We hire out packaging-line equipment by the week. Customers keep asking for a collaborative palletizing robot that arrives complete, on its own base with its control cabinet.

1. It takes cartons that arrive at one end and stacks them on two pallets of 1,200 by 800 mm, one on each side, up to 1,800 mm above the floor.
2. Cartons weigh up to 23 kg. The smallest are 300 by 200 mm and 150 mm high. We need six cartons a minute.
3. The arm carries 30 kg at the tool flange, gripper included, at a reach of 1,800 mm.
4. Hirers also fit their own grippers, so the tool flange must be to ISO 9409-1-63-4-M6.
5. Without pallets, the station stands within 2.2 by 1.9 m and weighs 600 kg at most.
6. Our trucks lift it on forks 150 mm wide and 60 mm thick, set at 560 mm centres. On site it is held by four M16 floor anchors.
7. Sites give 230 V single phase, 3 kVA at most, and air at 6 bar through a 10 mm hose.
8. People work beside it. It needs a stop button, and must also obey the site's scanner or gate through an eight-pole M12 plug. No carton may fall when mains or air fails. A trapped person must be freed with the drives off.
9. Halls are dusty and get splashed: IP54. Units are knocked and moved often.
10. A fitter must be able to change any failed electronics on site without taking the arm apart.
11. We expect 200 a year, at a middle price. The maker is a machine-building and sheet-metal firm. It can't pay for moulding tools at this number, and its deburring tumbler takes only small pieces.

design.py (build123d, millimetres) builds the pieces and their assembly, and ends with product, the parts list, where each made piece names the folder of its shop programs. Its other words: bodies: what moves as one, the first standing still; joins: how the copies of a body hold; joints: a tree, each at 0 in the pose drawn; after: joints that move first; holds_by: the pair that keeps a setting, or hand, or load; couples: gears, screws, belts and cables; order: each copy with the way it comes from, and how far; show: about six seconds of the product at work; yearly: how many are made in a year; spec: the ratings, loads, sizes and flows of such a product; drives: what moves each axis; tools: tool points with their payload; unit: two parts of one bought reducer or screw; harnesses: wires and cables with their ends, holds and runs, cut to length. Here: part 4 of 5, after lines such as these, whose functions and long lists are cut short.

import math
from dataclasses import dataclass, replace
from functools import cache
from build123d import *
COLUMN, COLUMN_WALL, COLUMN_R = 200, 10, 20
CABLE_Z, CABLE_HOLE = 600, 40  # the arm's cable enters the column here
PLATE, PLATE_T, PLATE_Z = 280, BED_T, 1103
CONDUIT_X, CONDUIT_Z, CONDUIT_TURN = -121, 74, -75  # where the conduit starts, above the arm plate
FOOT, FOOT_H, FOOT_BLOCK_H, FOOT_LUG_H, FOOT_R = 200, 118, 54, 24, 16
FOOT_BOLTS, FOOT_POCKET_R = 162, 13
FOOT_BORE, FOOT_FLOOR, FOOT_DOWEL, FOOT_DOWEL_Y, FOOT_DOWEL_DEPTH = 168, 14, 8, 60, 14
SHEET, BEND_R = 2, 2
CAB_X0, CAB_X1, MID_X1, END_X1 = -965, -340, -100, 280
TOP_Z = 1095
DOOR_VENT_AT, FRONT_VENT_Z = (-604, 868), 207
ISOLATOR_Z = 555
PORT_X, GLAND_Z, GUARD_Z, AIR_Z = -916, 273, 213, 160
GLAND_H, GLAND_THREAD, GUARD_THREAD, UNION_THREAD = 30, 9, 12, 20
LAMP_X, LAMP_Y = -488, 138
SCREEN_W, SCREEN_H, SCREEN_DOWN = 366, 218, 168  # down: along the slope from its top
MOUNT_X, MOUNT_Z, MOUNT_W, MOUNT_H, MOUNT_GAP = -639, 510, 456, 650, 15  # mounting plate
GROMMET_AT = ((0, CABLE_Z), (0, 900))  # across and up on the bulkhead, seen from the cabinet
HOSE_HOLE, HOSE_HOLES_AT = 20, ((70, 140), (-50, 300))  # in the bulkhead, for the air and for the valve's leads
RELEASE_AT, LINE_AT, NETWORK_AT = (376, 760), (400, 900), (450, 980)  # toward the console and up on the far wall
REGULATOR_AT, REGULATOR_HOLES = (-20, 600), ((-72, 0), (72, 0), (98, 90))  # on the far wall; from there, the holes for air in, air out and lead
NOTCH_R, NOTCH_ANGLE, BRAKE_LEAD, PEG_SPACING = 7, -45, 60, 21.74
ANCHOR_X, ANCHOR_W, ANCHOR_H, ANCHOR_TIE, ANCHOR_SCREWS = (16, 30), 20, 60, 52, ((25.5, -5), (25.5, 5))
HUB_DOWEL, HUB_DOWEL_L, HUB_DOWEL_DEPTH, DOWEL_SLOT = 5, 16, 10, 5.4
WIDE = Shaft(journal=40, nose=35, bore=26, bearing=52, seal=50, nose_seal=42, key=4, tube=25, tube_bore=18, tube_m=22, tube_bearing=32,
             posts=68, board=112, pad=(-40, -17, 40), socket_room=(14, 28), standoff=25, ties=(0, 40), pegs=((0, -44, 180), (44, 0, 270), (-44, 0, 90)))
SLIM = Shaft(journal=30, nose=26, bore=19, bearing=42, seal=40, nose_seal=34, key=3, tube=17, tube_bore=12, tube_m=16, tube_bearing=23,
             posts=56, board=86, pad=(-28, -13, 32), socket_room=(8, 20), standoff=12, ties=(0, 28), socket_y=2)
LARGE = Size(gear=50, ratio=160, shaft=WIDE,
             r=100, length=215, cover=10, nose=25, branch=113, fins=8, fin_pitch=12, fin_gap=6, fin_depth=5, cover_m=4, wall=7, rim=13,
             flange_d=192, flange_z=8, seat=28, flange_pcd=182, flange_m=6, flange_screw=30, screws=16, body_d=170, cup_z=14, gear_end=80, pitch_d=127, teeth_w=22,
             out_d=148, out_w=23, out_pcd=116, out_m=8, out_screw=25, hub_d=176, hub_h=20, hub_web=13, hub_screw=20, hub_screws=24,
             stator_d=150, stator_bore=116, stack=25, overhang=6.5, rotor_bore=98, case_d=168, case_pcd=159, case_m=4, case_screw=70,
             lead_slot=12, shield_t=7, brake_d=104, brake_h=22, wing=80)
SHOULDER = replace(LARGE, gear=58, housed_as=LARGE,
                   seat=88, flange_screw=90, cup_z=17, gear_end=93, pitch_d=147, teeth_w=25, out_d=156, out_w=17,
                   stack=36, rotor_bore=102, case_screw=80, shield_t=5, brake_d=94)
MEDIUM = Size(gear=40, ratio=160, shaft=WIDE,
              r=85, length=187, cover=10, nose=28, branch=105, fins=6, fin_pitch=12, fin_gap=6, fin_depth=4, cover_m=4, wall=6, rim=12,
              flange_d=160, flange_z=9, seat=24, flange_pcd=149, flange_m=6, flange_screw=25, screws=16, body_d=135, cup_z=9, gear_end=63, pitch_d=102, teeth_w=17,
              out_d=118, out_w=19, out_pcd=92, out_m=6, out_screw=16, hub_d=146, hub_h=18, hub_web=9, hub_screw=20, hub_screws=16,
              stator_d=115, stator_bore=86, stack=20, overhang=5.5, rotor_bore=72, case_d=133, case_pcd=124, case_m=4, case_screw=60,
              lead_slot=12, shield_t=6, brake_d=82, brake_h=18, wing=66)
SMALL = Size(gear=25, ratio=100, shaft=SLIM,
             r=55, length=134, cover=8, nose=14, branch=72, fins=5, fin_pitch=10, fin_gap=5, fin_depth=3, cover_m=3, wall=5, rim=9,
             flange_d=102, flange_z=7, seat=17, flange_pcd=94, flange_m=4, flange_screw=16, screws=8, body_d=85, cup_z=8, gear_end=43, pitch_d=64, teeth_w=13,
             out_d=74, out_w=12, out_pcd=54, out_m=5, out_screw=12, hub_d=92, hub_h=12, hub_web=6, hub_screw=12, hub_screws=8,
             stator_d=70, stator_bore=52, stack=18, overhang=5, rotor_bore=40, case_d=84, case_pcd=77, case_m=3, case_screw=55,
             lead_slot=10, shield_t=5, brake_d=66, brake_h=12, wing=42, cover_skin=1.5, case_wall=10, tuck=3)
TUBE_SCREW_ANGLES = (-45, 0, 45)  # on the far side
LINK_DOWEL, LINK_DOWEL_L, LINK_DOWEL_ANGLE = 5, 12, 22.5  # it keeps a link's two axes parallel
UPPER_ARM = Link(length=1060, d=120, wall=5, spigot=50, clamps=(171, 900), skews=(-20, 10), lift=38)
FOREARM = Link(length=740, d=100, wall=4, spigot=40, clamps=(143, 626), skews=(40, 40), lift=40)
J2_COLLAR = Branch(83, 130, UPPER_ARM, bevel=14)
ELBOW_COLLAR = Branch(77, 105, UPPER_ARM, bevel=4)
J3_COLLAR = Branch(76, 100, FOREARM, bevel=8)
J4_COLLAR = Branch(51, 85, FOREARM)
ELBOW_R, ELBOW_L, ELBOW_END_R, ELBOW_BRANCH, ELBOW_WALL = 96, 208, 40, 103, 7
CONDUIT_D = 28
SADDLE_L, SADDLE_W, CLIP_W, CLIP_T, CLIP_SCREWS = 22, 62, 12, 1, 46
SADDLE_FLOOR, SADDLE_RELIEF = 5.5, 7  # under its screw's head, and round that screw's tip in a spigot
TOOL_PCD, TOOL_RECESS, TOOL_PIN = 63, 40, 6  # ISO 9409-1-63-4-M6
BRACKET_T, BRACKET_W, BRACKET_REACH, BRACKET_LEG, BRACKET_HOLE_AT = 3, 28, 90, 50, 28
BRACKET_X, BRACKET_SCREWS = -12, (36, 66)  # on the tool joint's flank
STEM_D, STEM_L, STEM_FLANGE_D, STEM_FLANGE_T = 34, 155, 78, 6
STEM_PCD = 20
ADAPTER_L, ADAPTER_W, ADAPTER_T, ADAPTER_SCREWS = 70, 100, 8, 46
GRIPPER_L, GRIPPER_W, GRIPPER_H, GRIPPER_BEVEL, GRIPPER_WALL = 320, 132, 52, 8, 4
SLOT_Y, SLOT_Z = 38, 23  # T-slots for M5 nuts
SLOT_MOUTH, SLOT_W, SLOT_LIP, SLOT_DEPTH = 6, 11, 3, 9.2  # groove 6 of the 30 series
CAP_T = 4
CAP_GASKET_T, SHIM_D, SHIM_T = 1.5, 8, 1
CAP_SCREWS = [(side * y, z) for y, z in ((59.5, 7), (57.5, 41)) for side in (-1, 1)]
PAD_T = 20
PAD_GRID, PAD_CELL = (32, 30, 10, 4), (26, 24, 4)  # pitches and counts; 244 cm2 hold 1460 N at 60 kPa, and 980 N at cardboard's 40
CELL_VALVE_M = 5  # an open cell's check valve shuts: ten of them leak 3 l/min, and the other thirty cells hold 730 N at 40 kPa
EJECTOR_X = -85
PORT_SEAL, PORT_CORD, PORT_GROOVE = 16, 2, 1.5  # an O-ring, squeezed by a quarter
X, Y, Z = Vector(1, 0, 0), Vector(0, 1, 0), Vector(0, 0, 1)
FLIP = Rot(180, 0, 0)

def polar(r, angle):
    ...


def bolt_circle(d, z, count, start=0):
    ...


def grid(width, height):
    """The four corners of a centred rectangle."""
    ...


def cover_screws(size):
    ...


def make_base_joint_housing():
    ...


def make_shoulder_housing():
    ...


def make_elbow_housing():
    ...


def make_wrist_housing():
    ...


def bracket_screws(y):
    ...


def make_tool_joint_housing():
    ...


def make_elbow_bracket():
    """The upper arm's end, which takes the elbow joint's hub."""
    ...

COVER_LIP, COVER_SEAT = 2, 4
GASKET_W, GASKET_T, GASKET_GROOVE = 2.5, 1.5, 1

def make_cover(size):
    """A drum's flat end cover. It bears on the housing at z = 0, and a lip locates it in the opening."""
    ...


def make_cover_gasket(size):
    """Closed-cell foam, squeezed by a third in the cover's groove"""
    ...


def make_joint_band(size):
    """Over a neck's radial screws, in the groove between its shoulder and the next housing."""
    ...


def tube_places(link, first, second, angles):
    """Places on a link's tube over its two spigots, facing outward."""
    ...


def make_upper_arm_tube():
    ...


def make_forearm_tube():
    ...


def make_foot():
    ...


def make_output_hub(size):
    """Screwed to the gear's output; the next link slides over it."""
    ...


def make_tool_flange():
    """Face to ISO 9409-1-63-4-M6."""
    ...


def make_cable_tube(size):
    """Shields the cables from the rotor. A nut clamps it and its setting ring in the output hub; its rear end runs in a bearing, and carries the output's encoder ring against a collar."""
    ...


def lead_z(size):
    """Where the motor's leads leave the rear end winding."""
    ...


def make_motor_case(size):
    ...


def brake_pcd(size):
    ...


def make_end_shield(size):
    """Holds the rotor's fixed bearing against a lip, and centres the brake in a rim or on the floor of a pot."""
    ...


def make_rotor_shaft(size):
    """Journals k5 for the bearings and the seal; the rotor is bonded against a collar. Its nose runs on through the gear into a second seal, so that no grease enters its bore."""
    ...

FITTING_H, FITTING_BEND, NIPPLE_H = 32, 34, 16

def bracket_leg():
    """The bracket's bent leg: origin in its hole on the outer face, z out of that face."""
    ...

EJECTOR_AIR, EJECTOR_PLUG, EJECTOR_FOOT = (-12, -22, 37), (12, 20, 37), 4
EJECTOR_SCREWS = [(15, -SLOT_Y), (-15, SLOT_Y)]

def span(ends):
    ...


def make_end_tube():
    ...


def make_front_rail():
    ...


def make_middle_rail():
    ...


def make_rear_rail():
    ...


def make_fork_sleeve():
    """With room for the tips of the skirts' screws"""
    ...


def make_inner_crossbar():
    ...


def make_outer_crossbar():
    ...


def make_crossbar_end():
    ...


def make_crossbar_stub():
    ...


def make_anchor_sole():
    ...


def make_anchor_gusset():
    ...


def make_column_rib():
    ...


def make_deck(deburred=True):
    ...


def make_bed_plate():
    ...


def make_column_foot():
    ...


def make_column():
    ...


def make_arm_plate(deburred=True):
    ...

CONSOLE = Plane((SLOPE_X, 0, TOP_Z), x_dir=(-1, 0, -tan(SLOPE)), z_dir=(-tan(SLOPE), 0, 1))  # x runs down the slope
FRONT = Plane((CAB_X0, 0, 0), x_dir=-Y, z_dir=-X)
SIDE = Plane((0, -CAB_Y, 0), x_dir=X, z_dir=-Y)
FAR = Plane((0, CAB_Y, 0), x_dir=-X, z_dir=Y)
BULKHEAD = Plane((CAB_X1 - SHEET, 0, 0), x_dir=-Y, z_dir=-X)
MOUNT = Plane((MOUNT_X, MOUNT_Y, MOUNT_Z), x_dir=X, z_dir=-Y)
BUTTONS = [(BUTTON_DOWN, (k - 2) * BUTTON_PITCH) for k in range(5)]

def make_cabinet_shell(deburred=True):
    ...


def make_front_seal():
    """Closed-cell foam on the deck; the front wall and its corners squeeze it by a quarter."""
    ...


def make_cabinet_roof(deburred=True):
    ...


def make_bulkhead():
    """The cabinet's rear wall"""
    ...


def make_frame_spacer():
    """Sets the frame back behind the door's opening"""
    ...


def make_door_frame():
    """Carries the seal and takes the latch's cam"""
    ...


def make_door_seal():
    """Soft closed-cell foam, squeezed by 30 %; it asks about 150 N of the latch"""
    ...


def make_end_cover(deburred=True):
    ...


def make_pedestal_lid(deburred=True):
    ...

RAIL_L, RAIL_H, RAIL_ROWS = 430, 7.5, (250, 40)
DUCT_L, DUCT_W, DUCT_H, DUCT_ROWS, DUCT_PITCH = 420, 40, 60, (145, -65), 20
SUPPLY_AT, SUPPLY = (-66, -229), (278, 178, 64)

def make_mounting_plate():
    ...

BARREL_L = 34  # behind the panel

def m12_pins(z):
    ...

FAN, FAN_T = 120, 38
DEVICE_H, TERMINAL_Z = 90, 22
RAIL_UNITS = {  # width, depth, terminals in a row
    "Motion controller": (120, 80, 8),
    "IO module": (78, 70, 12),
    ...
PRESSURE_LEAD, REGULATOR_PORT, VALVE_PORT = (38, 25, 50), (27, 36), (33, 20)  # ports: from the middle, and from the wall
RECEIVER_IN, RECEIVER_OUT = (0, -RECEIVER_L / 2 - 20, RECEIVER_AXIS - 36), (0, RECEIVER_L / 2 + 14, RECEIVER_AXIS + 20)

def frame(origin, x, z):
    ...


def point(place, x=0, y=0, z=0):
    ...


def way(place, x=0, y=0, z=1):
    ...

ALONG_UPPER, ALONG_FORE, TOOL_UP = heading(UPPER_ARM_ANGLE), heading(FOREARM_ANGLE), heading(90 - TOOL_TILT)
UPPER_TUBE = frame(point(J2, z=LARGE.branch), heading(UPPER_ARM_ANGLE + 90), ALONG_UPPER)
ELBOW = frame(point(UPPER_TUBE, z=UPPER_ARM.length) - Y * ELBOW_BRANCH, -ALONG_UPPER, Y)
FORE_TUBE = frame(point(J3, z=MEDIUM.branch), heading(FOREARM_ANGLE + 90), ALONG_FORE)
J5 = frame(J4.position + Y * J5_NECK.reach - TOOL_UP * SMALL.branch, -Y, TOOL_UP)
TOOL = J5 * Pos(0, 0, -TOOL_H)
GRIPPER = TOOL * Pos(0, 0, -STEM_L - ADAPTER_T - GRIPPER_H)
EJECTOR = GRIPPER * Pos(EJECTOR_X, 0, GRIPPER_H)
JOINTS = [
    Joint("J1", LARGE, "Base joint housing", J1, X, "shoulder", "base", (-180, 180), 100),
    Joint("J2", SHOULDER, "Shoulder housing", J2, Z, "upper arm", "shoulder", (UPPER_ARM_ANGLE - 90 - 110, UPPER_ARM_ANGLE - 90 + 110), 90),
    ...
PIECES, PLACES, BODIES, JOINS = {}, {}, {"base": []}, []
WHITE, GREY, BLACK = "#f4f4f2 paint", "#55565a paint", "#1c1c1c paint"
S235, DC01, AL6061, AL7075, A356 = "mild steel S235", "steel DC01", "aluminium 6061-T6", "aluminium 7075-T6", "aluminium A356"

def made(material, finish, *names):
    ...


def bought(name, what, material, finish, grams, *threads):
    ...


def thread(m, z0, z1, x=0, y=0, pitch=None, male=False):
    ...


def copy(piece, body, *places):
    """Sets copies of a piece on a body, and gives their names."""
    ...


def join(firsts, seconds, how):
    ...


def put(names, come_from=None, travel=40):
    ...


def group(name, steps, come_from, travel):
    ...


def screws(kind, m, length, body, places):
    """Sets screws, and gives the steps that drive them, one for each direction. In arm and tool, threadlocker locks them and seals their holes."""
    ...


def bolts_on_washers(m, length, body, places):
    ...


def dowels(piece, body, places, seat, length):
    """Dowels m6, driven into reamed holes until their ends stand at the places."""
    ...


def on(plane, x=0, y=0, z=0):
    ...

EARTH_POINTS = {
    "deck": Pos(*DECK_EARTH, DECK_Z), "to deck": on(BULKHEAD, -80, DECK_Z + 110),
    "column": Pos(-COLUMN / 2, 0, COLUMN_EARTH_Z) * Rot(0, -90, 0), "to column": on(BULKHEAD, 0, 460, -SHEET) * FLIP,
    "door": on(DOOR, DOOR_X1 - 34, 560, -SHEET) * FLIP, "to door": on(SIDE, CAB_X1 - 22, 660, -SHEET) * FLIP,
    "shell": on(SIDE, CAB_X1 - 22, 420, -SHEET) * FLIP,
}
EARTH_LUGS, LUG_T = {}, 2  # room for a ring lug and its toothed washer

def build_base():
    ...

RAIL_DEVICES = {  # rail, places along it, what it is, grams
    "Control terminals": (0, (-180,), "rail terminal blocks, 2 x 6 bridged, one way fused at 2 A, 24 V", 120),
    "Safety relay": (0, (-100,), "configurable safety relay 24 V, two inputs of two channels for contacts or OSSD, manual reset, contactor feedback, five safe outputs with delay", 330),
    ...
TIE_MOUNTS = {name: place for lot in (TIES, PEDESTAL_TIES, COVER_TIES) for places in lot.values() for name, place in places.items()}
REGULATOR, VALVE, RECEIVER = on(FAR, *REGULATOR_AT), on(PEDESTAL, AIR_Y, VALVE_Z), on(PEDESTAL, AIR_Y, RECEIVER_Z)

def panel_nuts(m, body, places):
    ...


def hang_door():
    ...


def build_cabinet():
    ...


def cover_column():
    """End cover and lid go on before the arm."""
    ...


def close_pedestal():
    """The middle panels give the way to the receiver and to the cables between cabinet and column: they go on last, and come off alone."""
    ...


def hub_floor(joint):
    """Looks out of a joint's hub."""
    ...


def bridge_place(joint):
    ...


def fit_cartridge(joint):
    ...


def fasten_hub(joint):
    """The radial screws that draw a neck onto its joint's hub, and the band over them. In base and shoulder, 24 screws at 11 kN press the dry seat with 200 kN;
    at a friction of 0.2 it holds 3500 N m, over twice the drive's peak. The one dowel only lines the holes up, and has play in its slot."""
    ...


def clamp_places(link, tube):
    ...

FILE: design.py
def build_link(link, body, piece, at, ends, branches):
    """A tube bonded, dowelled and screwed to the spigots of its two castings, with the saddles for the hose."""
    tube = copy(piece, body, at)
    join(tube, ends, "glue")
    steps = [put(tube), put(ends[:1], -way(at), link.spigot + 10), put(ends[1:], way(at), link.spigot + 10)]
    for casting, place in zip(ends, tube_places(link, *branches, [LINK_DOWEL_ANGLE])):
        steps += dowels("Link dowel", body, [at * place], [casting], LINK_DOWEL_L)
    steps += screws("Button", 6, 12, body, [at * place for place in tube_places(link, *branches, TUBE_SCREW_ANGLES)])
    saddles = ("Shoulder saddle", "Elbow saddle") if link is UPPER_ARM else ("Forearm saddle",) * 2
    made("PA12", "black plastic", *saddles)
    steps += [put(copy(saddle, body, place), way(place)) for saddle, place in zip(saddles, clamp_places(link, at))]
    return steps + screws("Button", 4, 10, body, [place * Pos(0, 0, SADDLE_FLOOR - link.lift) for place in clamp_places(link, at)])


def build_arm():
    made(A356, WHITE, *[joint.housing for joint in JOINTS], "Elbow bracket")  # treated to T6 before they are machined
    made(AL6061, WHITE, "Foot", "Upper arm tube", "Forearm tube")
    made(AL7075, WHITE, "Tool flange")
    PIECES["Foot dowel"] = {"bought": f"ISO2338 {FOOT_DOWEL}x24"}
    PIECES["Link dowel"] = {"bought": f"ISO2338 {LINK_DOWEL}x{LINK_DOWEL_L}"}
    PIECES["Hub dowel"] = {"bought": f"ISO2338 {HUB_DOWEL}x{HUB_DOWEL_L}"}
    j1, j2, j3, j4, j5 = JOINTS
    h1, h2, h3, h4, h5 = [copy(joint.housing, joint.held, joint.at) for joint in JOINTS]
    pins = copy("Foot dowel", "base", *[Pos(0, side * FOOT_DOWEL_Y, PLATE_Z - FOOT_DOWEL_DEPTH) for side in (-1, 1)])
    join(pins, ["Arm plate-1"], "press")  # a transition fit, m6 in H7, driven to the floor of a blind hole
    steps = [put(pins, Z), put(copy("Foot", "base", Pos(0, 0, PLATE_Z)), Z)]
    steps += bolts_on_washers(12, 45, "base", [Pos(x, y, PLATE_Z + FOOT_LUG_H) for x, y in grid(FOOT_BOLTS, FOOT_BOLTS)])
    steps += group("shoulder", [put(h1)] + fit_cartridge(j1), Z, 40) + fasten_hub(j1)
    upper = build_link(UPPER_ARM, "upper arm", "Upper arm tube", UPPER_TUBE, h2 + copy("Elbow bracket", "upper arm", ELBOW), (J2_COLLAR, ELBOW_COLLAR))
    steps += group("upper arm", upper + fit_cartridge(j2), Y, 40) + fasten_hub(j2)
    fore = build_link(FOREARM, "forearm", "Forearm tube", FORE_TUBE, h3 + h4, (J3_COLLAR, J4_COLLAR))
    steps += group("forearm", fore + fit_cartridge(j3) + fit_cartridge(j4), -Y, 40) + fasten_hub(j3)
    return steps + group("wrist", [put(h5)] + fit_cartridge(j5), Y, 40) + fasten_hub(j4)


def close_arm():
    steps = []
    for joint in JOINTS:
        size, seat = joint.size, joint.at * Pos(0, 0, joint.size.length)
        cover, gasket = copy(f"Cover {size.drum.gear}", joint.held, seat), copy(f"Cover gasket {size.drum.gear}", joint.held, seat * Pos(0, 0, GASKET_GROOVE - GASKET_T))
        steps += group(joint.name + " cover", [put(cover), put(gasket, -way(seat))], way(seat), 40)
        steps += screws("Cap", size.cover_m, 2 * size.cover_m + 2, joint.held, [seat * Pos(x, y, COVER_SEAT) for x, y in cover_screws(size)])
    return steps


# ------------------------------------------------------------------ gripper and hose
def build_gripper():
    made("aluminium 6063-T6", "#e4e4e4 anodised aluminium", "Gripper body")
    made("aluminium 5052-H32", "#c4c4c4 anodised aluminium", "Gripper cap")
    made("foam", "light grey foam", "Gripper gasket")
    made("foam", "#2a2a2a foam", "Foam pad")
    made(AL6061, BLACK, "Stem", "Adapter plate")
    bought("Slot nut", "T-slot nut for profile, slot 6, M5, drop-in with ball, steel", "steel", "zinc steel", 6.4, thread(5, 0.9, -5))
    bought("Ejector", "multi-stage vacuum ejector 6 bar, 350 l/min suction for 105 l/min of air, with latching suction valve and blow-off valve 24 V 2 W, "
           "non-return valve, vacuum switch and silencer", "acetal", "white plastic", 240)
    bought("Cell valve", f"screw-in vacuum check valve M{CELL_VALVE_M}, self-closing, bleed 0.2", "aluminium", "aluminium", 1, thread(CELL_VALVE_M, 0, GRIPPER_WALL, male=True))
    bought("Shim ring", f"shim ring 4 x {SHIM_D} x {SHIM_T}, steel", "steel", "steel", 0.3)  # DIN 988
    PIECES["Tool dowel"] = {"bought": f"ISO2338 {TOOL_PIN}x12"}
    top, along = GRIPPER * Pos(0, 0, GRIPPER_H), way(GRIPPER, 1, 0, 0)
    plate_spots, ejector_spots = grid(ADAPTER_SCREWS, 2 * SLOT_Y), [(EJECTOR_X + x, y) for x, y in EJECTOR_SCREWS]
    body, pad = copy("Gripper body", "tool", GRIPPER), copy("Foam pad", "tool", GRIPPER * Pos(0, 0, -PAD_T))
    join(pad, body, "glue")
    steps = [put(body), put(copy("Slot nut", "tool", *[top * Pos(x, y, -SLOT_LIP) for x, y in plate_spots + ejector_spots]), along, GRIPPER_L)]
    for side in (-1, 1):
        end = GRIPPER * frame((side * GRIPPER_L / 2, 0, 0), Y * side, X * side)
        cap, shims = end * Pos(0, 0, SHIM_T), copy("Shim ring", "tool", *[end * Pos(y, z) for y, z in CAP_SCREWS])
        steps += [put(names, way(end)) for names in (copy("Gripper gasket", "tool", end), shims, copy("Gripper cap", "tool", cap))]
        steps += screws("Button", 4, 12, "tool", [cap * Pos(y, z, CAP_T) for y, z in CAP_SCREWS])
    PIECES["Port seal"] = {"bought": f"ORING {PORT_SEAL}x{PORT_CORD}"}
    valves = copy("Cell valve", "tool", *[GRIPPER * cell for cell in GridLocations(*PAD_GRID)])
    join(valves, body, "glue")  # thread sealant locks them and keeps the vacuum
    steps += [put(valves, -TOOL_UP, 10), put(pad, -TOOL_UP), put(copy("Port seal", "tool", EJECTOR * Pos(0, 0, PORT_GROOVE / 2)), TOOL_UP), put(copy("Ejector", "tool", EJECTOR), TOOL_UP)]
    steps += screws("Cap", 5, 12, "tool", [top * Pos(x, y, EJECTOR_FOOT) for x, y in ejector_spots])
    stem = [put(copy("Stem", "tool", TOOL)), put(copy("Adapter plate", "tool", top), -TOOL_UP)]
    stem += screws("Sunk", 6, 20, "tool", [top * p * FLIP for p in bolt_circle(STEM_PCD, 0, 4, 45)])
    steps += group("stem", stem, TOOL_UP, 60) + screws("Cap", 5, 16, "tool", [top * Pos(x, y, ADAPTER_T) for x, y in plate_spots])

    dowel_pin = copy("Tool dowel", "tool", TOOL * Pos(TOOL_PCD / 2, 0, -3.5))
    join(dowel_pin, ["Tool flange-1"], "press")  # a transition fit, m6 in H7; the stem shuts it in
    fitted = [put(dowel_pin, -TOOL_UP)] + group("gripper", steps, -TOOL_UP, 40)
    return fitted + screws("Button", 6, 16, "tool", [TOOL * p * FLIP for p in bolt_circle(TOOL_PCD, -STEM_FLANGE_T, 4, 45)])


BRACKET = TOOL * Pos(BRACKET_X, 0, 0)
BASE_FITTING, TOOL_FITTING = Pos(CONDUIT_X, 0, PLATE_Z) * Rot(0, 0, CONDUIT_TURN), BRACKET * bracket_leg()
CLAMPS = [("upper arm", place) for place in clamp_places(UPPER_ARM, UPPER_TUBE)] + [("forearm", place) for place in clamp_places(FOREARM, FORE_TUBE)]


def fit_hose():
    bought("Conduit fitting", f"conduit fitting M25 for corrugated conduit {CONDUIT_D}", "PA6", "#3a3a3a plastic", 22, thread(25, 0, -12, pitch=1.5, male=True))
    elbow = f"swivel elbow with metal thread M25 for corrugated conduit {CONDUIT_D}"
    bought("Conduit elbow", elbow, "PA6", "#3a3a3a plastic", 40)
    bought("Elbow nipple", elbow, "brass", "nickel", 90, thread(25, 0, -12, pitch=1.5, male=True))
    bought("Hose clip", f"two-hole conduit clip {CONDUIT_D}", "stainless steel 304", "stainless steel", 8)
    PIECES["Tapping screw"] = {"bought": "TAPPING 3.5x9.5"}
    made("structural steel S355", WHITE, "Hose bracket")
    bracket = [put(copy("Hose bracket", "wrist", BRACKET)), put(copy("Conduit fitting", "wrist", TOOL_FITTING), way(TOOL_FITTING), 20),
               put(panel_nuts(25, "wrist", [TOOL_FITTING * Pos(0, 0, -BRACKET_T)]), -way(TOOL_FITTING), 12)]
    steps = group("hose bracket", bracket, way(J5, 0, 1, 0), 40) + screws("Button", 4, 10, "wrist", [J5 * p for p in bracket_screws(SMALL.r + BRACKET_T)])
    steps.append(put(copy("Elbow nipple", "base", BASE_FITTING) + copy("Conduit elbow", "base", BASE_FITTING), Z, 15))
    for body, place in CLAMPS:
        steps.append(put(copy("Hose clip", body, place), way(place)))
        steps.append(put(copy("Tapping screw", body, *[place * Pos(side * CLIP_SCREWS / 2, 0, CLIP_T) for side in (-1, 1)]), way(place), 15))
    return steps


UNITS = {joint.name: {} for joint in JOINTS}
ORDER = build_base() + build_cabinet() + cover_column() + build_arm() + build_gripper() + fit_hose() + close_arm() + close_pedestal() + hang_door()


# ================================================================== wiring, but for the conduit
# 230 V 16 A: gland - isolator - breaker C16 - filter - control supply, and two contactors in series - drive supply; all in 2.5 mm2.
#     The site's cable ends at the gland
# Earth: rail terminals - mounting plate, filter, both supplies, shell and every joint; straps from the shell to door, deck and column.
#     The minus poles of both supplies are bonded to the rail terminals, which gives CAN and the safe lines their reference.
# 48 V 40 A: drive supply - shunt regulator with its fuse - the five drive boards in a chain, through the column and the hollow shafts.
#     A cycle with the full payload draws 10 A rms and 25 A at its peak. The wrists hang on a fuse of 10 A on the elbow's board (socket J9).
#     Each board drives its motor (socket J3), pulses its 24 V brake open (J6), and reads both encoders (J7) and the winding's thermistor (J8).
#     The large boards give a phase 40 A rms without end, and 80 A for half a second.
#     CAN, the safe lines and the brakes' release lines run with the bus (J4, J5); CAN is a twisted pair, and ends in 120 ohms on the last board.
# 24 V 4 A: control supply - control terminals - motion controller, both I/O modules, battery unit, touch screen, fan and, fused at 2 A, the guard socket.
#     The battery unit feeds the safety relay, and so the brakes' release, for 20 minutes after mains has failed.
#     The I/O module reads start, stop, air pressure and vacuum, and drives the lamps, the air's shut-off valve and the ejector's two valves.
#     The line module reads the carton and both pallets, runs the infeed, and reports ready and full; a line's PLC may use the network socket instead.
# The emergency stop, or the site's scanner, light curtain or gate on the guard socket, opens both channels of the safety relay. It tells the controller,
#     which brakes the arm, and 1.2 s later it drops STO1, STO2 and both contactors. Either STO line alone takes each drive's torque and closes its brake.
#     The relay resets only if both mirror contacts (Y1, Y2) have closed. While it is tripped, holding the third white button (S43, S44) puts 24 V on
#     the key selector (RELEASE), and so opens the brake of base, shoulder, elbow or both wrists without drive power. To free a person, a helper or a sling
#     takes the arm's weight first: without a carton, 240 N at the tool for the shoulder and 130 N for the elbow. Letting go closes the brake.
# Air 6 bar: inlet - one unbroken hose through the cabinet - filter regulator - solenoid valve - non-return valve and receiver - ejector.
#     The suction valve latches (SUCK sets it, BLOW resets it) and the solenoid valve is open without current: a power cut neither drops a carton nor starts the ejector.
#     If the supply fails, the pressure switch has the carton set down, which takes 2.4 s; the receiver runs the ejector for 14 s.
#     If the arm's own hose bursts, the vacuum switch does so; the ejector's non-return valve and the cells' check valves keep 26 kg on for 11 s, or 3 s if it is porous.
HARNESSES = []
COLOURS = {"L": "brown", "N": "blue", "PE": "green-yellow", "+48V": "red", "GND": "black", "+24V": "red", "0V": "blue", "CANH": "yellow", "CANL": "green",
           "WRIST>+48V": "red", "VBRAKE": "red", "STO1": "orange", "STO2": "violet", "CANGND": "grey", "0V>PE": "green-yellow", "GND>PE": "green-yellow",
           "U": "red", "V": "white", "W": "black", "BRAKE": "blue", "+3V3": "red", "CS": "white", "SCK": "yellow", "MISO": "green", "MOSI": "blue"}
MAINS, DC24, DC48 = ("L", "N"), ("+24V", "0V"), ("+48V", "GND")
SIGNAL_WIRE, SOCKET_WIRE = "0.5 mm2", "0.25 mm2"
PARALLEL = "in and out lie in parallel, and may be swapped"


def harness(name, ends, runs, wires=(), **more):
    HARNESSES.append({"name": name, "ends": ends, "runs": runs, **({"wires": wires} if wires else {}), **more})


def wires(nets, size, amps, a="a", b="b", pins_a=range(1, 9), pins_b=range(1, 9)):
    return [[net, f"{a}.{i}", f"{b}.{j}", f"{size} {COLOURS.get(net, 'white')}", amps] for net, i, j in zip(nets, pins_a, pins_b)]


def end(copy_name, by, at, out, row, pitch=None):
    return {"on": copy_name, "by": by, "at": at, "out": out, "row": row, **({"pitch": pitch} if pitch else {})}


def lead(name, a, b, length, points, conductors, after=None, **run):
    """A harness of one run."""
    harness(name, {"a": a, "b": b}, [{"via": ["a", length, *points, "b"], **run}], conductors, **({"after": after} if after else {}))


# ------------------------------------------------------------------ in the arm
LEADS = {  # motor wire, how many a phase, and the amps of each; cut lengths from the motor to the fork, on to J3 and J8, and of the brake's and the encoder's lead
    LARGE: ("AWG12 PTFE", 2, 20, 70, 74, 70, 62, 65),
    SHOULDER: ("AWG12 PTFE", 2, 20, 42, 74, 70, 62, 65),
    MEDIUM: ("AWG12 PTFE", 2, 12, 58, 68, 60, 67, 65),
    SMALL: ("AWG18 PTFE", 1, 7, 55, 45, 55, 62, 58),
}
THICK, THIN = 9.2, 5.8  # the arm's harness across, up to the elbow and beyond it


def socket(joint, ref, **more):
    return {"board": UNITS[joint.name]["board"], "ref": ref, **more}


def link_socket(joint, ref, after):
    """On the large board, the two signal sockets differ in their poles."""
    alike = ref in ("J1", "J2") or joint.size.shaft is SLIM
    return socket(joint, ref, fitted_in_place=True, after=after, **({"keyed": PARALLEL} if alike else {}))


def over_board(joint, *spots):
    """Points in a joint, their heights from its drive board."""
    return [point(joint.at, x, y, joint.size.board_z + z) for x, y, z in spots]


def wire_joint(joint):
    size, at, unit, done = joint.size, joint.at, UNITS[joint.name], UNITS[joint.name]["board"]
    (wire, count, amps, stem_l, motor_l, sensor_l, brake_l, encoder_l), r, wide = LEADS[size], size.shaft.board / 2, size.shaft is WIDE
    back, plug_h = -max(size.case_d / 2, r) - 8, 38 if wide else 23
    motor = end(unit["winding"], "lead", point(at, 2.5 - size.stator_d / 2, 0, lead_z(size)), way(at, -1, 0, 0), way(at, 0, 1, 0))
    spots = [((k % 3 - 1) * (3 if wide else 2), 3 * (k // 3) - 1.2 * (count - 1)) for k in range(3 * count)] + [(-3.5 - 1.5 * wide, 0), (3.5 + 1.5 * wide, 0)]
    motor["pins"] = {str(k): motor["at"] + way(at, 0, y, z) for k, (y, z) in enumerate(spots, 1)}
    phase_pins = (3, 2, 1, 6, 5, 4) if wide else (4, 2, 1)  # a wrist motor's plug has four poles, the bus plugs three
    fork = {"at": over_board(joint, (back, 0, -4))[0], "along": way(at)}
    harness(joint.name + " motor", {"a": motor, "b": socket(joint, "J3", fitted_in_place=True), "c": socket(joint, "J8", fitted_in_place=True)},
            [["a", stem_l, point(at, back, 0, lead_z(size) + 8), "fork"], ["fork", motor_l, *over_board(joint, (-r - 8, 0, plug_h - 9), (1 - r, 0, plug_h)), "b"],
             ["fork", sensor_l, *over_board(joint, (-r - 3, -3, 12), (-0.9 * r, -0.35 * r, 18)), "c"]],
            wires("UVW" * count, wire, amps, pins_b=phase_pins) + wires(("TMOTOR", "GND"), "AWG28 PTFE", 0.01, b="c", pins_a=range(3 * count + 1, 9)),
            holds={"fork": fork}, after=done)
    brake = end(unit["brake"], "lead", point(at, *polar(size.brake_d / 2, BRAKE_LEAD), size.brake_end - 4), way(at, *polar(1, BRAKE_LEAD), 0), way(at, *polar(1, BRAKE_LEAD + 90), 0), 1.5)
    if size.housed_as:  # a sunk brake's leads leave by its back
        brake.update(at=point(at, *polar(brake_pcd(size) / 2 + 2, BRAKE_LEAD), size.brake_end), out=way(at))
    points = over_board(joint, *[(*polar(r + out, BRAKE_LEAD), z) for out, z in ((4, -8), (4, 10), (-2, 17))])
    lead(joint.name + " brake", brake, socket(joint, "J6"), brake_l, points, wires(("VBRAKE", "BRAKE"), "AWG26 PTFE", 0.42), done, cover="twisted")
    reader = end(unit["reader"], "lead", point(at, 0, size.shaft.posts / 2 + 3, size.reader_z - 2), way(at, 0, 1, 0), way(at, 1, 0, 0), 1)
    points = over_board(joint, (0, r + 4, -3), (0, r + 4, 10), (0, r - 2, 17))
    lead(joint.name + " encoder", reader, socket(joint, "J7"), encoder_l, points, wires(("+3V3", "GND", "CS", "SCK", "MISO", "MOSI"), "AWG28 PTFE", 0.1), done)


def bridge_tie(joint, k, bundle, **more):
    """k: 0 by the cable tube, 1 by the branch."""
    place = bridge_place(joint)
    return {"tie": UNITS[joint.name]["bridge"], "at": point(place, joint.size.shaft.ties[k], 0, SHEET + bundle / 2), "along": way(place, 0, 1, 0), **more}


def anchor_tie(joint):
    """It is closed while the joint is offered up."""
    return {"tie": UNITS[joint.name]["anchor"], "at": point(hub_floor(joint), ANCHOR_X[0] - THICK / 2, 0, ANCHOR_TIE), "along": way(joint.at)}


def through_shaft(joint):
    """From the hub up through the cable tube and over toward the bridge."""
    size = joint.size
    return [point(joint.at, z=z) for z in (size.tube_ends[0] - 2, size.gear_end, size.tube_ends[1])] + [point(joint.at, 0, -6, size.bridge_z - 2)]


def into_branch(joint):
    """From the bridge down through the board's notch and round the motor to the branch."""
    size = joint.size
    notch, r = polar(size.shaft.board / 2, NOTCH_ANGLE), size.case_d / 2
    spots = [(*notch, size.bridge_z - 8), (*notch, size.board_z), (*polar(r - 3, -28), size.shield_end + 13), (*polar(r + 7, -8), (size.shield_end + size.branch) / 2 + 4)]
    return [point(joint.at, *spot) for spot in spots]


def braided(*via):
    return {"via": via, "cover": "braid"}

def bus_wires(wire, amps, count=1, plus="+48V"):
    """count: wires to a pole."""
    return wires((plus, "GND") * count, wire, amps, pins_a=(1, 2, 4, 5), pins_b=(1, 2, 4, 5)) + wires(["PE"], wire, 0, pins_a=[3], pins_b=[3])


# Along the hollow shafts the wires twist by up to 800 degrees a metre, and by 1400 in the wrist; the heavy ones bear 1180, the light ones 1710, the fine ones 3950.
HEAVY, LIGHT, FINE = "AWG12 flex PTFE", "AWG16 flex PTFE", "AWG26 flex PTFE"
RELEASE_LINES = {  # to each joint: nets, pins where they start, pins in its socket
    "J1": (("FREE", "NEXT1", "NEXT2", "NEXT3"), (1, 2, 3, 4), (6, 7, 8, 9)),
    "J2": (("NEXT1>FREE", "NEXT2>NEXT1", "NEXT3>NEXT2"), (6, 7, 8), (6, 7, 8)),
    "J3": (("NEXT1>FREE", "NEXT2>NEXT1"), (6, 7), (6, 7)),
    "J4": (("NEXT1>FREE",), (6,), (7,)),
    "J5": (("FREE",), (7,), (7,)),
}


def link_wires(joint, can="c", safe="c", release="c", safe_pins=(4, 5)):
    """CAN with its ground, the safe lines and the release lines, from the ends named to a joint's socket."""
    nets, starts, pins = RELEASE_LINES[joint.name]
    return (wires(("CANH", "CANL"), FINE + " twisted pair", 0.05, can, "d") + wires(["CANGND"], FINE, 0.05, can, "d", [3], [3])
            + wires(("STO1", "STO2"), FINE, 0.05, safe, "d", safe_pins, (4, 5)) + wires(nets, FINE, 0.84, release, "d", starts, pins))


def wire_links():
    """One harness a link, of loose fine-stranded wires in a braid, tied on both sides of each axis. It is laid in the open link, and threaded through
    the next joint while that is offered up; its housings go on last."""
    j1, j2, j3, j4, j5 = JOINTS
    upper_arm = [point(UPPER_TUBE, z=z) for z in (J2_COLLAR.reach + UPPER_ARM.spigot, UPPER_ARM.length - ELBOW_R)]
    for first, second, outlet, power, holds, via, tails, laid, closed in (
        (j1, j2, "J2", bus_wires(HEAVY, 20, 2), {"out": bridge_tie(j1, 1, THICK), "in": bridge_tie(j2, 0, THICK, after="@upper arm")},
         [400, *into_branch(j1), *through_shaft(j2)], (44, 38, 48, 44), "@shoulder", "@upper arm"),
        (j2, j3, "J2", bus_wires(HEAVY, 12, 2), {"out": bridge_tie(j2, 1, THICK), "anchor": anchor_tie(j3), "in": bridge_tie(j3, 0, THICK, after="@forearm")},
         [1210, *into_branch(j2), *upper_arm, "anchor", 267, *through_shaft(j3)], (44, 38, 48, 44), "@upper arm", "@forearm"),
        (j3, j4, "J9", bus_wires(LIGHT, 6, plus="WRIST>+48V"), {"out": bridge_tie(j3, 1, THIN), "in": bridge_tie(j4, 1, THIN)},
         [874, *into_branch(j3), *into_branch(j4)[::-1]], (55, 37, 29, 42), UNITS["J4"]["bridge"], "@forearm"),
        (j4, j5, "J2", bus_wires(LIGHT, 3), {"out": bridge_tie(j4, 0, THIN), "in": bridge_tie(j5, 1, THIN, after="@wrist")},
         [259, *through_shaft(j4)[::-1], *into_branch(j5)[::-1]], (35, 33, 29, 42), "@forearm", "@wrist"),
    ):
        ends = {key: link_socket(joint, ref, laid if joint is first else closed)
                for key, joint, ref in (("a", first, outlet), ("c", first, "J5"), ("b", second, "J1"), ("d", second, "J4"))}
        runs = [[hold, length, key] for hold, length, key in zip(("out", "out", "in", "in"), tails, ends)]
        harness(f"{first.name} to {second.name}", ends, [braided("out", *via, "in"), *runs], power + link_wires(second), holds=holds, after=laid)


# ------------------------------------------------------------------ in the cabinet
WIRE_Z = RAIL_H + TERMINAL_Z  # above the mounting plate
PLATE_FITTED, CABINET_FITTED, COVER_FITTED = "Contactor-2", "Isolator switch-1", "@end cover-1"  # the last pieces before their wiring
PATCH_CABLE = {"kind": "Cat6 patch cable", "d": 5.5, "from": "a", "to": "b"}


def terminal(name, side, first, count=2, number=1):
    """Neighbouring terminals of a rail unit, above (1) or below (-1)."""
    (row, xs, *_), (width, _, poles) = RAIL_DEVICES[name], RAIL_UNITS[name]
    x = xs[number - 1] + (first + (count - poles) / 2) * width / poles
    return end(f"{name}-{number}", "ferrule", point(on(MOUNT), x, RAIL_ROWS[row] + side * DEVICE_H / 2, WIRE_Z), Z * side, X, width / poles)


def supply_terminal(name, x):
    return end(name + "-1", "ferrule", point(on(MOUNT), x, SUPPLY_AT[1] + SUPPLY[1] / 2, WIRE_Z), Z, X, 9)


def duct_way(duct, lane, unit, toward):
    """From a terminal through the nearest slot into a lane of the duct, turning toward an x."""
    spot = MOUNT.to_local_coords(unit["at"])
    x, side = DUCT_PITCH * round(spot.X / DUCT_PITCH), math.copysign(1, spot.Y - DUCT_ROWS[duct])
    return [point(on(MOUNT), x, DUCT_ROWS[duct] + side * y, WIRE_Z) for y in (DUCT_W / 2 + 8, DUCT_W / 2 - 8)] + [in_lane(duct, lane, x + math.copysign(18, toward - x))]


def in_lane(duct, lane, x):
    return point(on(MOUNT), x, DUCT_ROWS[duct] + 9 * (lane % 2) - 4.5, 14 + 9 * (lane // 2))


def dressed(a, points, b):
    """Cut length and points of wires that are bent by hand from a terminal on, to another terminal or a tie."""
    way_on = [a["at"], *points, b["at"]]
    return [round(sum((q - p).length for p, q in zip(way_on, way_on[1:]))) - (14 if "on" in b else 5), *points]


def ducted(name, duct, lane, a, b, conductors):
    length, *points = dressed(a, duct_way(duct, lane, a, b["at"].X - MOUNT_X) + duct_way(duct, lane, b, a["at"].X - MOUNT_X)[::-1], b)
    mostly_inside = abs(a["at"].X - b["at"].X) > 3 * DUCT_PITCH
    lead(name, a, b, length, points, conductors, PLATE_FITTED, dressed=True, **({"in": f"Wiring duct-{duct + 1}"} if mostly_inside else {}))


def tie(name, bundle):
    """A cable tie on a mount, round a bundle of that diameter."""
    place = TIE_MOUNTS[name]
    return {"tie": f"Tie mount-{list(TIE_MOUNTS).index(name) + 1}", "at": point(place, z=6 + bundle / 2), "along": way(place, 0, 1, 0)}


def earth_ring(name, out):
    return end(*EARTH_LUGS[name], out, way(EARTH_POINTS[name]))


def through(place, *depths):
    """Points on the axis of a grommet."""
    return [point(place, z=z) for z in depths]


def ties(bundle, *names):
    return {name: tie(name, bundle) for name in names}


def socket_leads(name, wall):
    """Behind an M12 socket. Both have +24 V on pin 2 and 0 V on pin 7."""
    back = end(f"{name} insert-1", "lead", point(wall, z=-GUARD_THREAD), -way(wall), X)
    return {**back, "pins": {str(k): (wall * pin).position for k, pin in enumerate(m12_pins(-GUARD_THREAD), 1)}}


def selector_terminal(y):
    return end("Release selector-1", "solder", point(on(FAR, *RELEASE_AT), 0, y, -BARREL_L), -Y, X, 4)


def contactor_link(name, side, first, length, conductors):
    """Joins like terminals of both contactors, in front of their other wires."""
    a, b = (terminal("Contactor", side, first, len(conductors), number) for number in (1, 2))
    points = [unit["at"] + Z * side * 28 - Y * out for unit, out in ((a, 0), (a, 28), (b, 28), (b, 0))]
    lead(name, a, b, length, points, conductors, PLATE_FITTED, dressed=True)


def wire_mains():
    heavy, switch, gland = "2.5 mm2", on(FRONT, 0, ISOLATOR_Z, -SHEET - 30), on(SIDE, PORT_X, GLAND_Z)
    ends = {"site": {"by": "open", "at": point(gland, z=GLAND_H), "out": Y}, "strip": {"by": "strip", "at": point(TIE_MOUNTS["mains"], 0, 40, 11), "along": Z},
            "b": end("Isolator switch-1", "ferrule", point(switch, 0, -32), -Z, Y, 16), "pe": terminal("Earth terminals", -1, 0, 1)}
    cores = [[net, str(k), str(k), COLOURS[net], 13 * (net in MAINS)] for k, net in enumerate((*MAINS, "PE"), 1)]
    harness("Mains in", ends, [["site", GLAND_H, "gland", 180, point(gland, -15, 15, -70), "mains", 40, "strip"], ["strip", 160, "b"], ["strip", 355, point(on(MOUNT), -230, -35, 90), "pe"]],
            wires(MAINS, heavy, 13, "strip") + wires(["PE"], heavy, 0, "strip", "pe", [3]), after=CABINET_FITTED,
            holds={"gland": {"by": "Mains gland-1", "at": gland.position, "along": Y}, **ties(10, "mains")},
            cables=[{"kind": "3x2.5 rubber cable", "d": 10.4, "from": "site", "to": "strip", "cores": cores}])
    lead("Isolator to breaker", end("Isolator switch-1", "ferrule", point(switch, 0, 32), Z, Y, 16), terminal("Circuit breaker", 1, 0), 380,
         [point(switch, 0, 66), point(on(MOUNT), -294, 113, WIRE_Z), point(on(MOUNT), -120, 113, WIRE_Z)], wires(MAINS, heavy, 13), CABINET_FITTED, dressed=True)
    a, b = terminal("Circuit breaker", -1, 0), terminal("Mains filter", -1, 0)
    lead("Breaker to filter", a, b, 76, [a["at"] - Z * 28, b["at"] - Z * 28], wires(MAINS, heavy, 13), PLATE_FITTED, dressed=True)
    ducted("Filter to control supply", 1, 5, terminal("Mains filter", -1, 3, 3), terminal("Control supply", -1, 0, 3), wires((*MAINS, "PE"), heavy, 1))
    ducted("Filter to contactor", 1, 1, terminal("Mains filter", -1, 6), terminal("Contactor", -1, 0), wires(MAINS, heavy, 12))
    contactor_link("Between the contactors", 1, 0, 145, wires(MAINS, heavy, 12))
    ducted("Contactor to drive supply", 1, 8, terminal("Contactor", -1, 0, number=2), supply_terminal("Drive supply", -100), wires(MAINS, heavy, 12))
    ducted("Earth of the filter", 1, 7, terminal("Earth terminals", -1, 5, 1), terminal("Mains filter", -1, 2, 1), wires(["PE"], heavy, 0))
    ducted("Earth of the drive supply", 1, 4, terminal("Earth terminals", -1, 3, 1), supply_terminal("Drive supply", -120), wires(["PE"], heavy, 0))
    a, b = supply_terminal("Drive supply", 30), supply_terminal("Shunt regulator", 120)
    lead("Drive supply to shunt regulator", a, b, 140, [a["at"] + Z * 36, b["at"] + Z * 36], wires(DC48, "10 mm2", 40), PLATE_FITTED, dressed=True)
    ducted("Bond of the 48 V", 1, 6, supply_terminal("Drive supply", 0), terminal("Earth terminals", -1, 4, 1), wires(["GND>PE"], "4 mm2", 0))
    a, b = terminal("Control terminals", -1, 3, 1), terminal("Earth terminals", 1, 0, 1)
    length, *points = dressed(a, duct_way(0, 0, a, 0)[:2] + duct_way(0, 0, b, 0)[1::-1], b)
    lead("Bond of the 24 V", a, b, length, points, wires(["0V>PE"], "1.5 mm2", 0), PLATE_FITTED, dressed=True)
    a, holds = terminal("Earth terminals", -1, 2, 1), ties(4, "earth far", "earth near")
    first = {"via": ["a", *dressed(a, [*duct_way(1, 0, a, 0), in_lane(1, 0, 280)], holds["earth far"]), "earth far"], "dressed": True, "in": "Wiring duct-2"}
    harness("Earth of the shell", {"a": a, "b": earth_ring("shell", Z)}, [first, ["earth far", 245, "earth near", 140, "b"]], wires(["PE"], heavy, 0),
            holds=holds, after=CABINET_FITTED)
    strap = wires(["PE"], "2.5 mm2 flex", 0)
    lead("Earth of the door", earth_ring("to door", -Z), earth_ring("door", -Z), 280,
         [point(EARTH_POINTS["to door"], -10, 70, 40), point(EARTH_POINTS["door"], 0, 70, 40)], strap)
    lead("Earth of the deck", earth_ring("to deck", -Z), earth_ring("deck", X), 180, [], strap, CABINET_FITTED)
    lead("Earth of column and arm", earth_ring("to column", -Z), earth_ring("column", -Z), 330, [((CAB_X1 - COLUMN / 2) / 2, 0, 340)], strap, CABINET_FITTED)


def wire_controls():
    ducted("24 V feed", 0, 0, terminal("Control supply", 1, 0), terminal("Control terminals", -1, 10), wires(DC24, "0.75 mm2", 4))
    for lane, name, side, first in ((3, "Battery unit", 1, 2), (5, "IO module", -1, 0), (7, "Motion controller", -1, 0)):
        ducted(f"{name} 24 V", 0, lane, terminal("Control terminals", -1, 11 - lane), terminal(name, side, first), wires(DC24, SIGNAL_WIRE, 1))
    ducted("Safety relay 24 V", 0, 9, terminal("Battery unit", 1, 0), terminal("Safety relay", -1, 0), wires(DC24, SIGNAL_WIRE, 1))
    ducted("Line module 24 V", 0, 3, terminal("Motion controller", -1, 2), terminal("Line module", -1, 0), wires(DC24, SIGNAL_WIRE, 0.5))
    a, b = terminal("Safety relay", -1, 11, 1), selector_terminal(-5)
    length, *points = dressed(a, [*duct_way(0, 4, a, 300), in_lane(0, 4, 230), b["at"] - Y * 22 - Z * 40, b["at"] - Y * 22], b)
    lead("Release feed", a, b, length, points, wires(["RELEASE"], SIGNAL_WIRE, 0.84), CABINET_FITTED, dressed=True, **{"in": "Wiring duct-1"})
    lead("Line", socket_leads("Line", on(FAR, *LINE_AT)), terminal("Line module", 1, 0, 8), 140, [],
         wires(("CARTON", "+24V", "PALLET1", "PALLET2", "INFEED", "FULL", "0V", "READY"), SOCKET_WIRE, 0.3), CABINET_FITTED, cover="sleeve")
    for n in (1, 2):
        ducted(f"Coil of contactor {n}", 0, 2 * n + 4, terminal("Safety relay", -1, 3 * n - 1, 3), terminal("Contactor", 1, 3, 3, n), wires((f"Y{n}", f"K{n}", "0V"), SIGNAL_WIRE, 0.25))
    contactor_link("Mirror contacts", -1, 3, 158, wires(["MIRROR"], SIGNAL_WIRE, 0.05))
    ducted("Stop signal", 0, 1, terminal("Safety relay", -1, 8, 1), terminal("IO module", -1, 2, 1), wires(["HALT"], SIGNAL_WIRE, 0.05))
    a, holds = terminal("Control terminals", -1, 0), ties(4, "fan high", "fan low")
    fan = end("Fan-1", "lead", point(on(FRONT, -FAN / 2, FRONT_VENT_Z + 40, -SHEET - FAN_T / 2)), Y, Z, 2)
    first = {"via": ["a", 195, *duct_way(0, 5, a, -300), in_lane(0, 5, -262), "fan high"], "dressed": True}
    harness("Fan", {"a": a, "b": fan}, [first, ["fan high", 300, "fan low", 110, "b"]], wires(DC24, SIGNAL_WIRE, 0.25), holds=holds, after=CABINET_FITTED)
    a, holds = terminal("IO module", -1, 3, 4), ties(4, "valve", "valve low", "leads", "switch")
    first = {"via": ["a", *dressed(a, [*duct_way(0, 0, a, 300), in_lane(0, 0, 227), holds["valve"]["at"] + Z * 40], holds["valve"]), "valve"], "dressed": True}
    ends = {"a": a, "b": end("Solenoid valve-1", "lead", point(VALVE, 0, 15, 70), Z, X, 3), "c": end("Filter regulator-1", "M8 3", point(REGULATOR, *PRESSURE_LEAD), Z, X)}
    runs = [first, {"via": ["valve", 152, "valve low", 200, *through(on(BULKHEAD, *HOSE_HOLES_AT[1]), 12, -14), "leads"], "cover": "sleeve"}, ["leads", 120, "b"],
            {"via": ["leads", 465, (-290, 185, 305), (-120, 195, 420), "switch", 245, *through(REGULATOR * Pos(*REGULATOR_HOLES[2]), -14, 12), "c"], "cover": "sleeve"}]
    harness("Air valve", ends, runs, wires(("+24V", "PRESSURE"), SIGNAL_WIRE, 0.05, b="c") + wires(("AIR", "0V"), SIGNAL_WIRE, 0.13, pins_a=(3, 4)),
            holds=holds, after=COVER_FITTED)


def wire_console():
    """Buttons, guard socket, lamps and screen; one loom runs along the front wall and over the mounting plate."""
    units = {"Emergency stop-1": ("S11", "S12", "S21", "S22"), "Stop button-1": ("+24V", "STOP"), "Push button-1": ("S33", "S34"),
             "Push button-2": ("+24V", "START"), "Push button-3": ("S43", "S44")}
    ends, used = {"safety": terminal("Safety relay", 1, 0, 12), "io": terminal("IO module", 1, 0, 4)}, {"safety": 0, "io": 0}
    front, runs, conductors = [f"console {k}" for k in range(len(BUTTONS))], [], []
    for k, (name, nets) in enumerate(units.items()):
        key, target = f"button {k}", "io" if "+24V" in nets else "safety"
        ends[key] = end(name, "ferrule", point(on(CONSOLE, *BUTTONS[k], -BARREL_L)), -CONSOLE.z_dir, Y, 4)
        runs.append([key, 104 + 4 * k, front[k]])
        conductors += wires(nets, SIGNAL_WIRE, 0.05, key, target, pins_b=range(used[target] + 1, 9))
        used[target] += len(nets)
    runs += [[a, 72, b] for a, b in zip(front, front[1:])] + [[front[0], 100, "loom left", 112, "loom right", 85, "safety"], ["loom right", 155, "io"]]
    ends.update(guard=socket_leads("Guard", on(SIDE, PORT_X, GUARD_Z)), supply=terminal("Control terminals", 1, 0))
    runs += [{"via": ["guard", 135, "guard low", 205, "guard middle", 205, "guard high", 125, front[-1]], "cover": "sleeve"}, ["loom left", 85, "supply"]]
    # a scanner's two outputs come in on pins 5 and 6; a gate's contacts join these to the test pulses on 3 and 4
    conductors += wires(("S51", "S52", "S61", "S62"), SOCKET_WIRE, 0.05, "guard", "safety", (3, 5, 4, 6), range(used["safety"] + 1, 13))
    conductors += wires(DC24, SOCKET_WIRE, 0.5, "guard", "supply", (2, 7))
    holds = {**ties(8, *front, "loom left", "loom right"), **ties(5, "guard low", "guard middle", "guard high")}
    harness("Console", ends, runs, conductors, holds=holds, after=CABINET_FITTED)
    lamps = {name: end(f"{name.title()} lamp-1", "lead", Vector(LAMP_X, side * LAMP_Y, TOP_Z - BARREL_L), -Z, X, 2) for name, side in (("green", 1), ("red", -1))}
    harness("Lamps", {**lamps, "b": terminal("IO module", 1, 8, 4)}, [["red", 150, "roof", 290, "lamps high"], ["green", 110, "lamps high", 110, "lamps low", 115, "b"]],
            wires(("GREEN", "0V"), SIGNAL_WIRE, 0.05, "green") + wires(("RED", "0V"), SIGNAL_WIRE, 0.05, "red", pins_b=(3, 4)),
            holds=ties(4, "roof", "lamps high", "lamps low"), after=CABINET_FITTED)
    back = on(CONSOLE, SCREEN_DOWN, 0, -40)
    lead("Screen 24 V", terminal("Control terminals", 1, 6), end("Touchscreen-1", "pluggable 3.81 2", point(back, 60) + Y * 120, -CONSOLE.z_dir, Y), 135, [],
         wires(DC24, SIGNAL_WIRE, 0.75), CABINET_FITTED)
    ends = {"a": end("Motion controller-1", "RJ45", terminal("Motion controller", 1, 3)["at"], Z, X), "b": end("Touchscreen-1", "RJ45", point(back, -50) + Y * 60, -CONSOLE.z_dir, Y)}
    harness("Ethernet", ends, [["a", 280, "b"]], cables=[PATCH_CABLE], after=CABINET_FITTED)
    ends = {"a": end("Motion controller-1", "RJ45", terminal("Motion controller", 1, 5)["at"], Z, X), "b": end("Network socket-1", "RJ45", point(on(FAR, *NETWORK_AT, -BARREL_L)), -Y, X)}
    harness("Line network", ends, [["a", 200, "b"]], cables=[PATCH_CABLE], after=CABINET_FITTED)


def wire_column():
    """Bus, earth, CAN, safe lines and release lines from the cabinet up the column; they are drawn up through the open foot before the base joint goes on."""
    j1, late = JOINTS[0], {"after": "@shoulder"}
    pe, can, safe = terminal("Earth terminals", -1, 1, 1), terminal("Motion controller", -1, 5, 3), terminal("Safety relay", -1, 9)
    ends = {"a": supply_terminal("Shunt regulator", 175), "pe": pe, "can": can, "safe": safe, "release": selector_terminal(4),
            **{key: link_socket(j1, ref, **late) for key, ref in (("b", "J1"), ("d", "J4"))}}
    holds = {**ties(THICK, "feed"), "anchor": anchor_tie(j1), "in": bridge_tie(j1, 0, THICK, **late)}
    up = [Vector(x, 0, CABLE_Z) for x in (CAB_X1 - 15, CAB_X1 + 15, -COLUMN / 2 - 10, -60)] + [Vector(0, 0, z) for z in (CABLE_Z + 90, PLATE_Z)]
    runs = [braided("a", 320, point(on(MOUNT), 200, -105, WIRE_Z), point(on(MOUNT), 255, -80, WIRE_Z), "feed"), ["can", 250, *duct_way(0, 5, can, 300), in_lane(0, 5, 230), "feed"],
            braided("feed", 1080, *up, "anchor", 300, *through_shaft(j1), "in"), ["in", 48, "b"], ["in", 47, "d"],
            {"via": ["release", 220, ends["release"]["at"] - Y * 40 - Z * 30, holds["feed"]["at"] + Y * 35 + Z * 30, "feed"], "cover": "sleeve"}]
    for key, duct in (("safe", 0), ("pe", 1)):
        points = [*duct_way(duct, 2, ends[key], 300), in_lane(duct, 2, 240), holds["feed"]["at"] + Y * 50]
        runs.append({"via": [key, *dressed(ends[key], points, holds["feed"]), "feed"], "dressed": True, "in": f"Wiring duct-{duct + 1}"})
    conductors = wires(DC48 * 2, HEAVY, 20, pins_b=(1, 2, 4, 5)) + wires(["PE"], HEAVY, 0, "pe", pins_b=[3]) + link_wires(j1, "can", "safe", "release", (1, 2))
    harness("Cabinet to J1", ends, runs, conductors, holds=holds, after="Foot-1")


# ------------------------------------------------------------------ air, and the conduit along the arm
# the loops hang in round arcs, as sharp bends would kink the conduit
# cut length and way of each loop
SHOULDER_LOOP = [1520, (-60, -135, 1172), (60, -145, 1165), (160, -90, 1146), (200, 0, 1130), (160, 100, 1122), (60, 170, 1135),
                 (-25, 195, 1168), (-128, 215, 1207), (-188, 230, 1283), (-212, 234, 1388), (-180, 234, 1478), (-113, 234, 1499), (-22, 234, 1481)]
ELBOW_LOOP = [750, (540, 225, 2149), (544, 215, 2249), (552, 198, 2312), (604, 160, 2321), (696, 100, 2268), (794, 50, 2214)]
WRIST_LOOP = [860, (1298, 80, 1769), (1396, 180, 1729), (1453, 290, 1640), (1439, 280, 1572), (1400, 225, 1558)]
AIR_HOSE = {"kind": "black PU air hose", "d": 8}


def pipe_air():
    inlet = end("Air inlet-1", "fitting", point(on(SIDE, PORT_X, AIR_Z, -UNION_THREAD)), Y, X)
    feed, outlet = (end("Filter regulator-1", "fitting", point(REGULATOR, side * REGULATOR_PORT[0], 0, REGULATOR_PORT[1]), -X * side, Z) for side in (-1, 1))
    below, above = (end("Solenoid valve-1", "fitting", point(VALVE, 0, side * VALVE_PORT[0], VALVE_PORT[1]), Z * side, X) for side in (-1, 1))
    way_in, way_out = (REGULATOR * Pos(*at) for at in REGULATOR_HOLES[:2])
    for name, a, b, run in (
        ("Air in", inlet, feed, [230, "floor 0", 265, "floor 1", 355, *through(on(BULKHEAD, *HOSE_HOLES_AT[0]), 15, -15), "floor 2", 305, "air low", 305, "air in", 245, *through(way_in, -12, 8)]),
        ("Air to the valve", outlet, below, [245, *through(way_out, 8, -12), "air out", 475, point(VALVE, 20, -75, 70)]),
        ("Air to the receiver", above, end("Air receiver-1", "fitting", point(RECEIVER, *RECEIVER_IN), -Z, X), [86]),
    ):
        holds = ties(AIR_HOSE["d"], *[stop for stop in run if isinstance(stop, str)])
        harness(name, {"a": a, "b": b}, [["a", *run, "b"]], holds=holds, cables=[{**AIR_HOSE, "from": "a", "to": "b"}], after=COVER_FITTED)


def dress_arm():
    """Air and the ejector's cable, in one corrugated conduit from the arm plate to the tool."""
    io = terminal("IO module", -1, 7, 5)
    ends = {"receiver": end("Air receiver-1", "fitting", point(RECEIVER, *RECEIVER_OUT), X, Y), "io": io}
    for name, by, (x, y, z) in (("air", "fitting", EJECTOR_AIR), ("plug", "lead", EJECTOR_PLUG)):
        ends[name] = end("Ejector-1", by, point(EJECTOR, x, y + 4, z), way(EJECTOR, 0, 1, 0), way(EJECTOR, 1, 0, 0))
    holds = {**ties(6, "conduit"), **ties(12, "column"),
             "plate": {"by": "Conduit elbow-1", "at": point(BASE_FITTING, FITTING_BEND + FITTING_H / 2, 0, CONDUIT_Z), "along": way(BASE_FITTING, 1, 0, 0)},
             "tool": {"by": "Conduit fitting-1", "at": point(TOOL_FITTING, z=FITTING_H / 2), "along": -way(TOOL_FITTING)},
             **{f"clip {k}": {"by": f"Hose clip-{k}", "at": place.position, "along": way(place, 0, 1, 0)} for k, (_, place) in enumerate(CLAMPS, 1)}}
    conduit = ["plate", *SHOULDER_LOOP, "clip 1", span(UPPER_ARM.clamps) + 4, "clip 2", *ELBOW_LOOP, "clip 3", span(FOREARM.clamps) + 40, "clip 4", *WRIST_LOOP, "tool"]
    runs = [["receiver", 215, "column"], ["io", 490, *duct_way(0, 9, io, 300), in_lane(0, 9, 225), "conduit", 445, *through(on(BULKHEAD, *GROMMET_AT[1]), 12, -20), "column"],
            ["column", 210, *[point(BASE_FITTING, x, 0, z) for x, z in ((0, -40), (0, CONDUIT_Z - FITTING_BEND), (10, CONDUIT_Z - 10))], "plate"],
            {"via": conduit, "cover": "conduit 21"},
            # both thin lines have slack for a turn round the stem each way
            ["tool", 430, point(TOOL, 35, 40, -85), point(TOOL, 20, 90, -140), point(TOOL, -70, 100, -130), "air"],
            ["tool", 470, point(TOOL, 40, 50, -90), point(TOOL, 20, 120, -150), point(TOOL, -50, 110, -135), "plug"]]
    cores = [[net, str(k), str(k), colour, 0.1] for k, (net, colour) in enumerate((("+24V", "brown"), ("BLOW", "white"), ("0V", "blue"), ("VACUUM", "black"), ("SUCK", "grey")), 1)]
    harness("Tool", ends, runs, holds=holds, after="Hose clip-4",
            cables=[{**AIR_HOSE, "from": "receiver", "to": "air"}, {"kind": "5x0.25 robot cable", "d": 5.2, "from": "io", "to": "plug", "cores": cores}])


for each in JOINTS:
    wire_joint(each)
for lay in (wire_links, wire_mains, wire_controls, wire_console, wire_column, pipe_air, dress_arm):
    lay()


def copies(piece, shape):
    return [place * shape for place in PLACES[piece]]


if __name__ == "__main__":
    assembly = Compound(children=[
        *copies("End tube", make_end_tube()),  # End tube
        *copies("Front rail", make_front_rail()),  # Front rail
        *copies("Middle rail", make_middle_rail()),  # Middle rail
        *copies("Rear rail", make_rear_rail()),  # Rear rail
        *copies("Fork sleeve", make_fork_sleeve()),  # Fork sleeve
        *copies("Inner crossbar", make_inner_crossbar()),  # Inner crossbar
        *copies("Outer crossbar", make_outer_crossbar()),  # Outer crossbar
        *copies("Crossbar end", make_crossbar_end()),  # Crossbar end
        *copies("Crossbar stub", make_crossbar_stub()),  # Crossbar stub
        *copies("Anchor sole", make_anchor_sole()),  # Anchor sole
        *copies("Anchor gusset", make_anchor_gusset()),  # Anchor gusset
        *copies("Bed plate", make_bed_plate()),  # Bed plate
        *copies("Deck", make_deck()),  # Deck
        *copies("Column foot", make_column_foot()),  # Column foot
        *copies("Column", make_column()),  # Column
        *copies("Column rib", make_column_rib()),  # Column rib
        *copies("Arm plate", make_arm_plate()),  # Arm plate
        *copies("Cabinet shell", make_cabinet_shell()),  # Cabinet shell
        *copies("Cabinet roof", make_cabinet_roof()),  # Cabinet roof
        *copies("Bulkhead", make_bulkhead()),  # Bulkhead
        *copies("Frame spacer", make_frame_spacer()),  # Frame spacer
        *copies("Door frame", make_door_frame()),  # Door frame
        *copies("Door seal", make_door_seal()),  # Door seal
        *copies("Front seal", make_front_seal()),  # Front seal
        *copies("Mounting plate", make_mounting_plate()),  # Mounting plate
        *copies("Pedestal lid", make_pedestal_lid()),  # Pedestal lid
        *copies("End cover", make_end_cover()),  # End cover
        *copies("Base joint housing", make_base_joint_housing()),  # Base joint housing
        *copies("Shoulder housing", make_shoulder_housing()),  # Shoulder housing
        *copies("Elbow housing", make_elbow_housing()),  # Elbow housing
        *copies("Wrist housing", make_wrist_housing()),  # Wrist housing
        *copies("Tool joint housing", make_tool_joint_housing()),  # Tool joint housing
        *copies("Elbow bracket", make_elbow_bracket()),  # Elbow bracket
        *copies("Foot", make_foot()),  # Foot
        *copies("Upper arm tube", make_upper_arm_tube()),  # Upper arm tube
        *copies("Forearm tube", make_forearm_tube()),  # Forearm tube
        *copies("Tool flange", make_tool_flange()),  # Tool flange
        *copies("Motor case 50", make_motor_case(LARGE)),  # Motor case 50
        *copies("End shield 50", make_end_shield(LARGE)),  # End shield 50
        *copies("Cable tube 50", make_cable_tube(LARGE)),  # Cable tube 50
        *copies("Output hub 50", make_output_hub(LARGE)),  # Output hub 50
        *copies("Rotor shaft 50", make_rotor_shaft(LARGE)),  # Rotor shaft 50
        *copies("Cover 50", make_cover(LARGE)),  # Cover 50
        *copies("Cover gasket 50", make_cover_gasket(LARGE)),  # Cover gasket 50
        *copies("Joint band 50", make_joint_band(LARGE)),  # Joint band 50
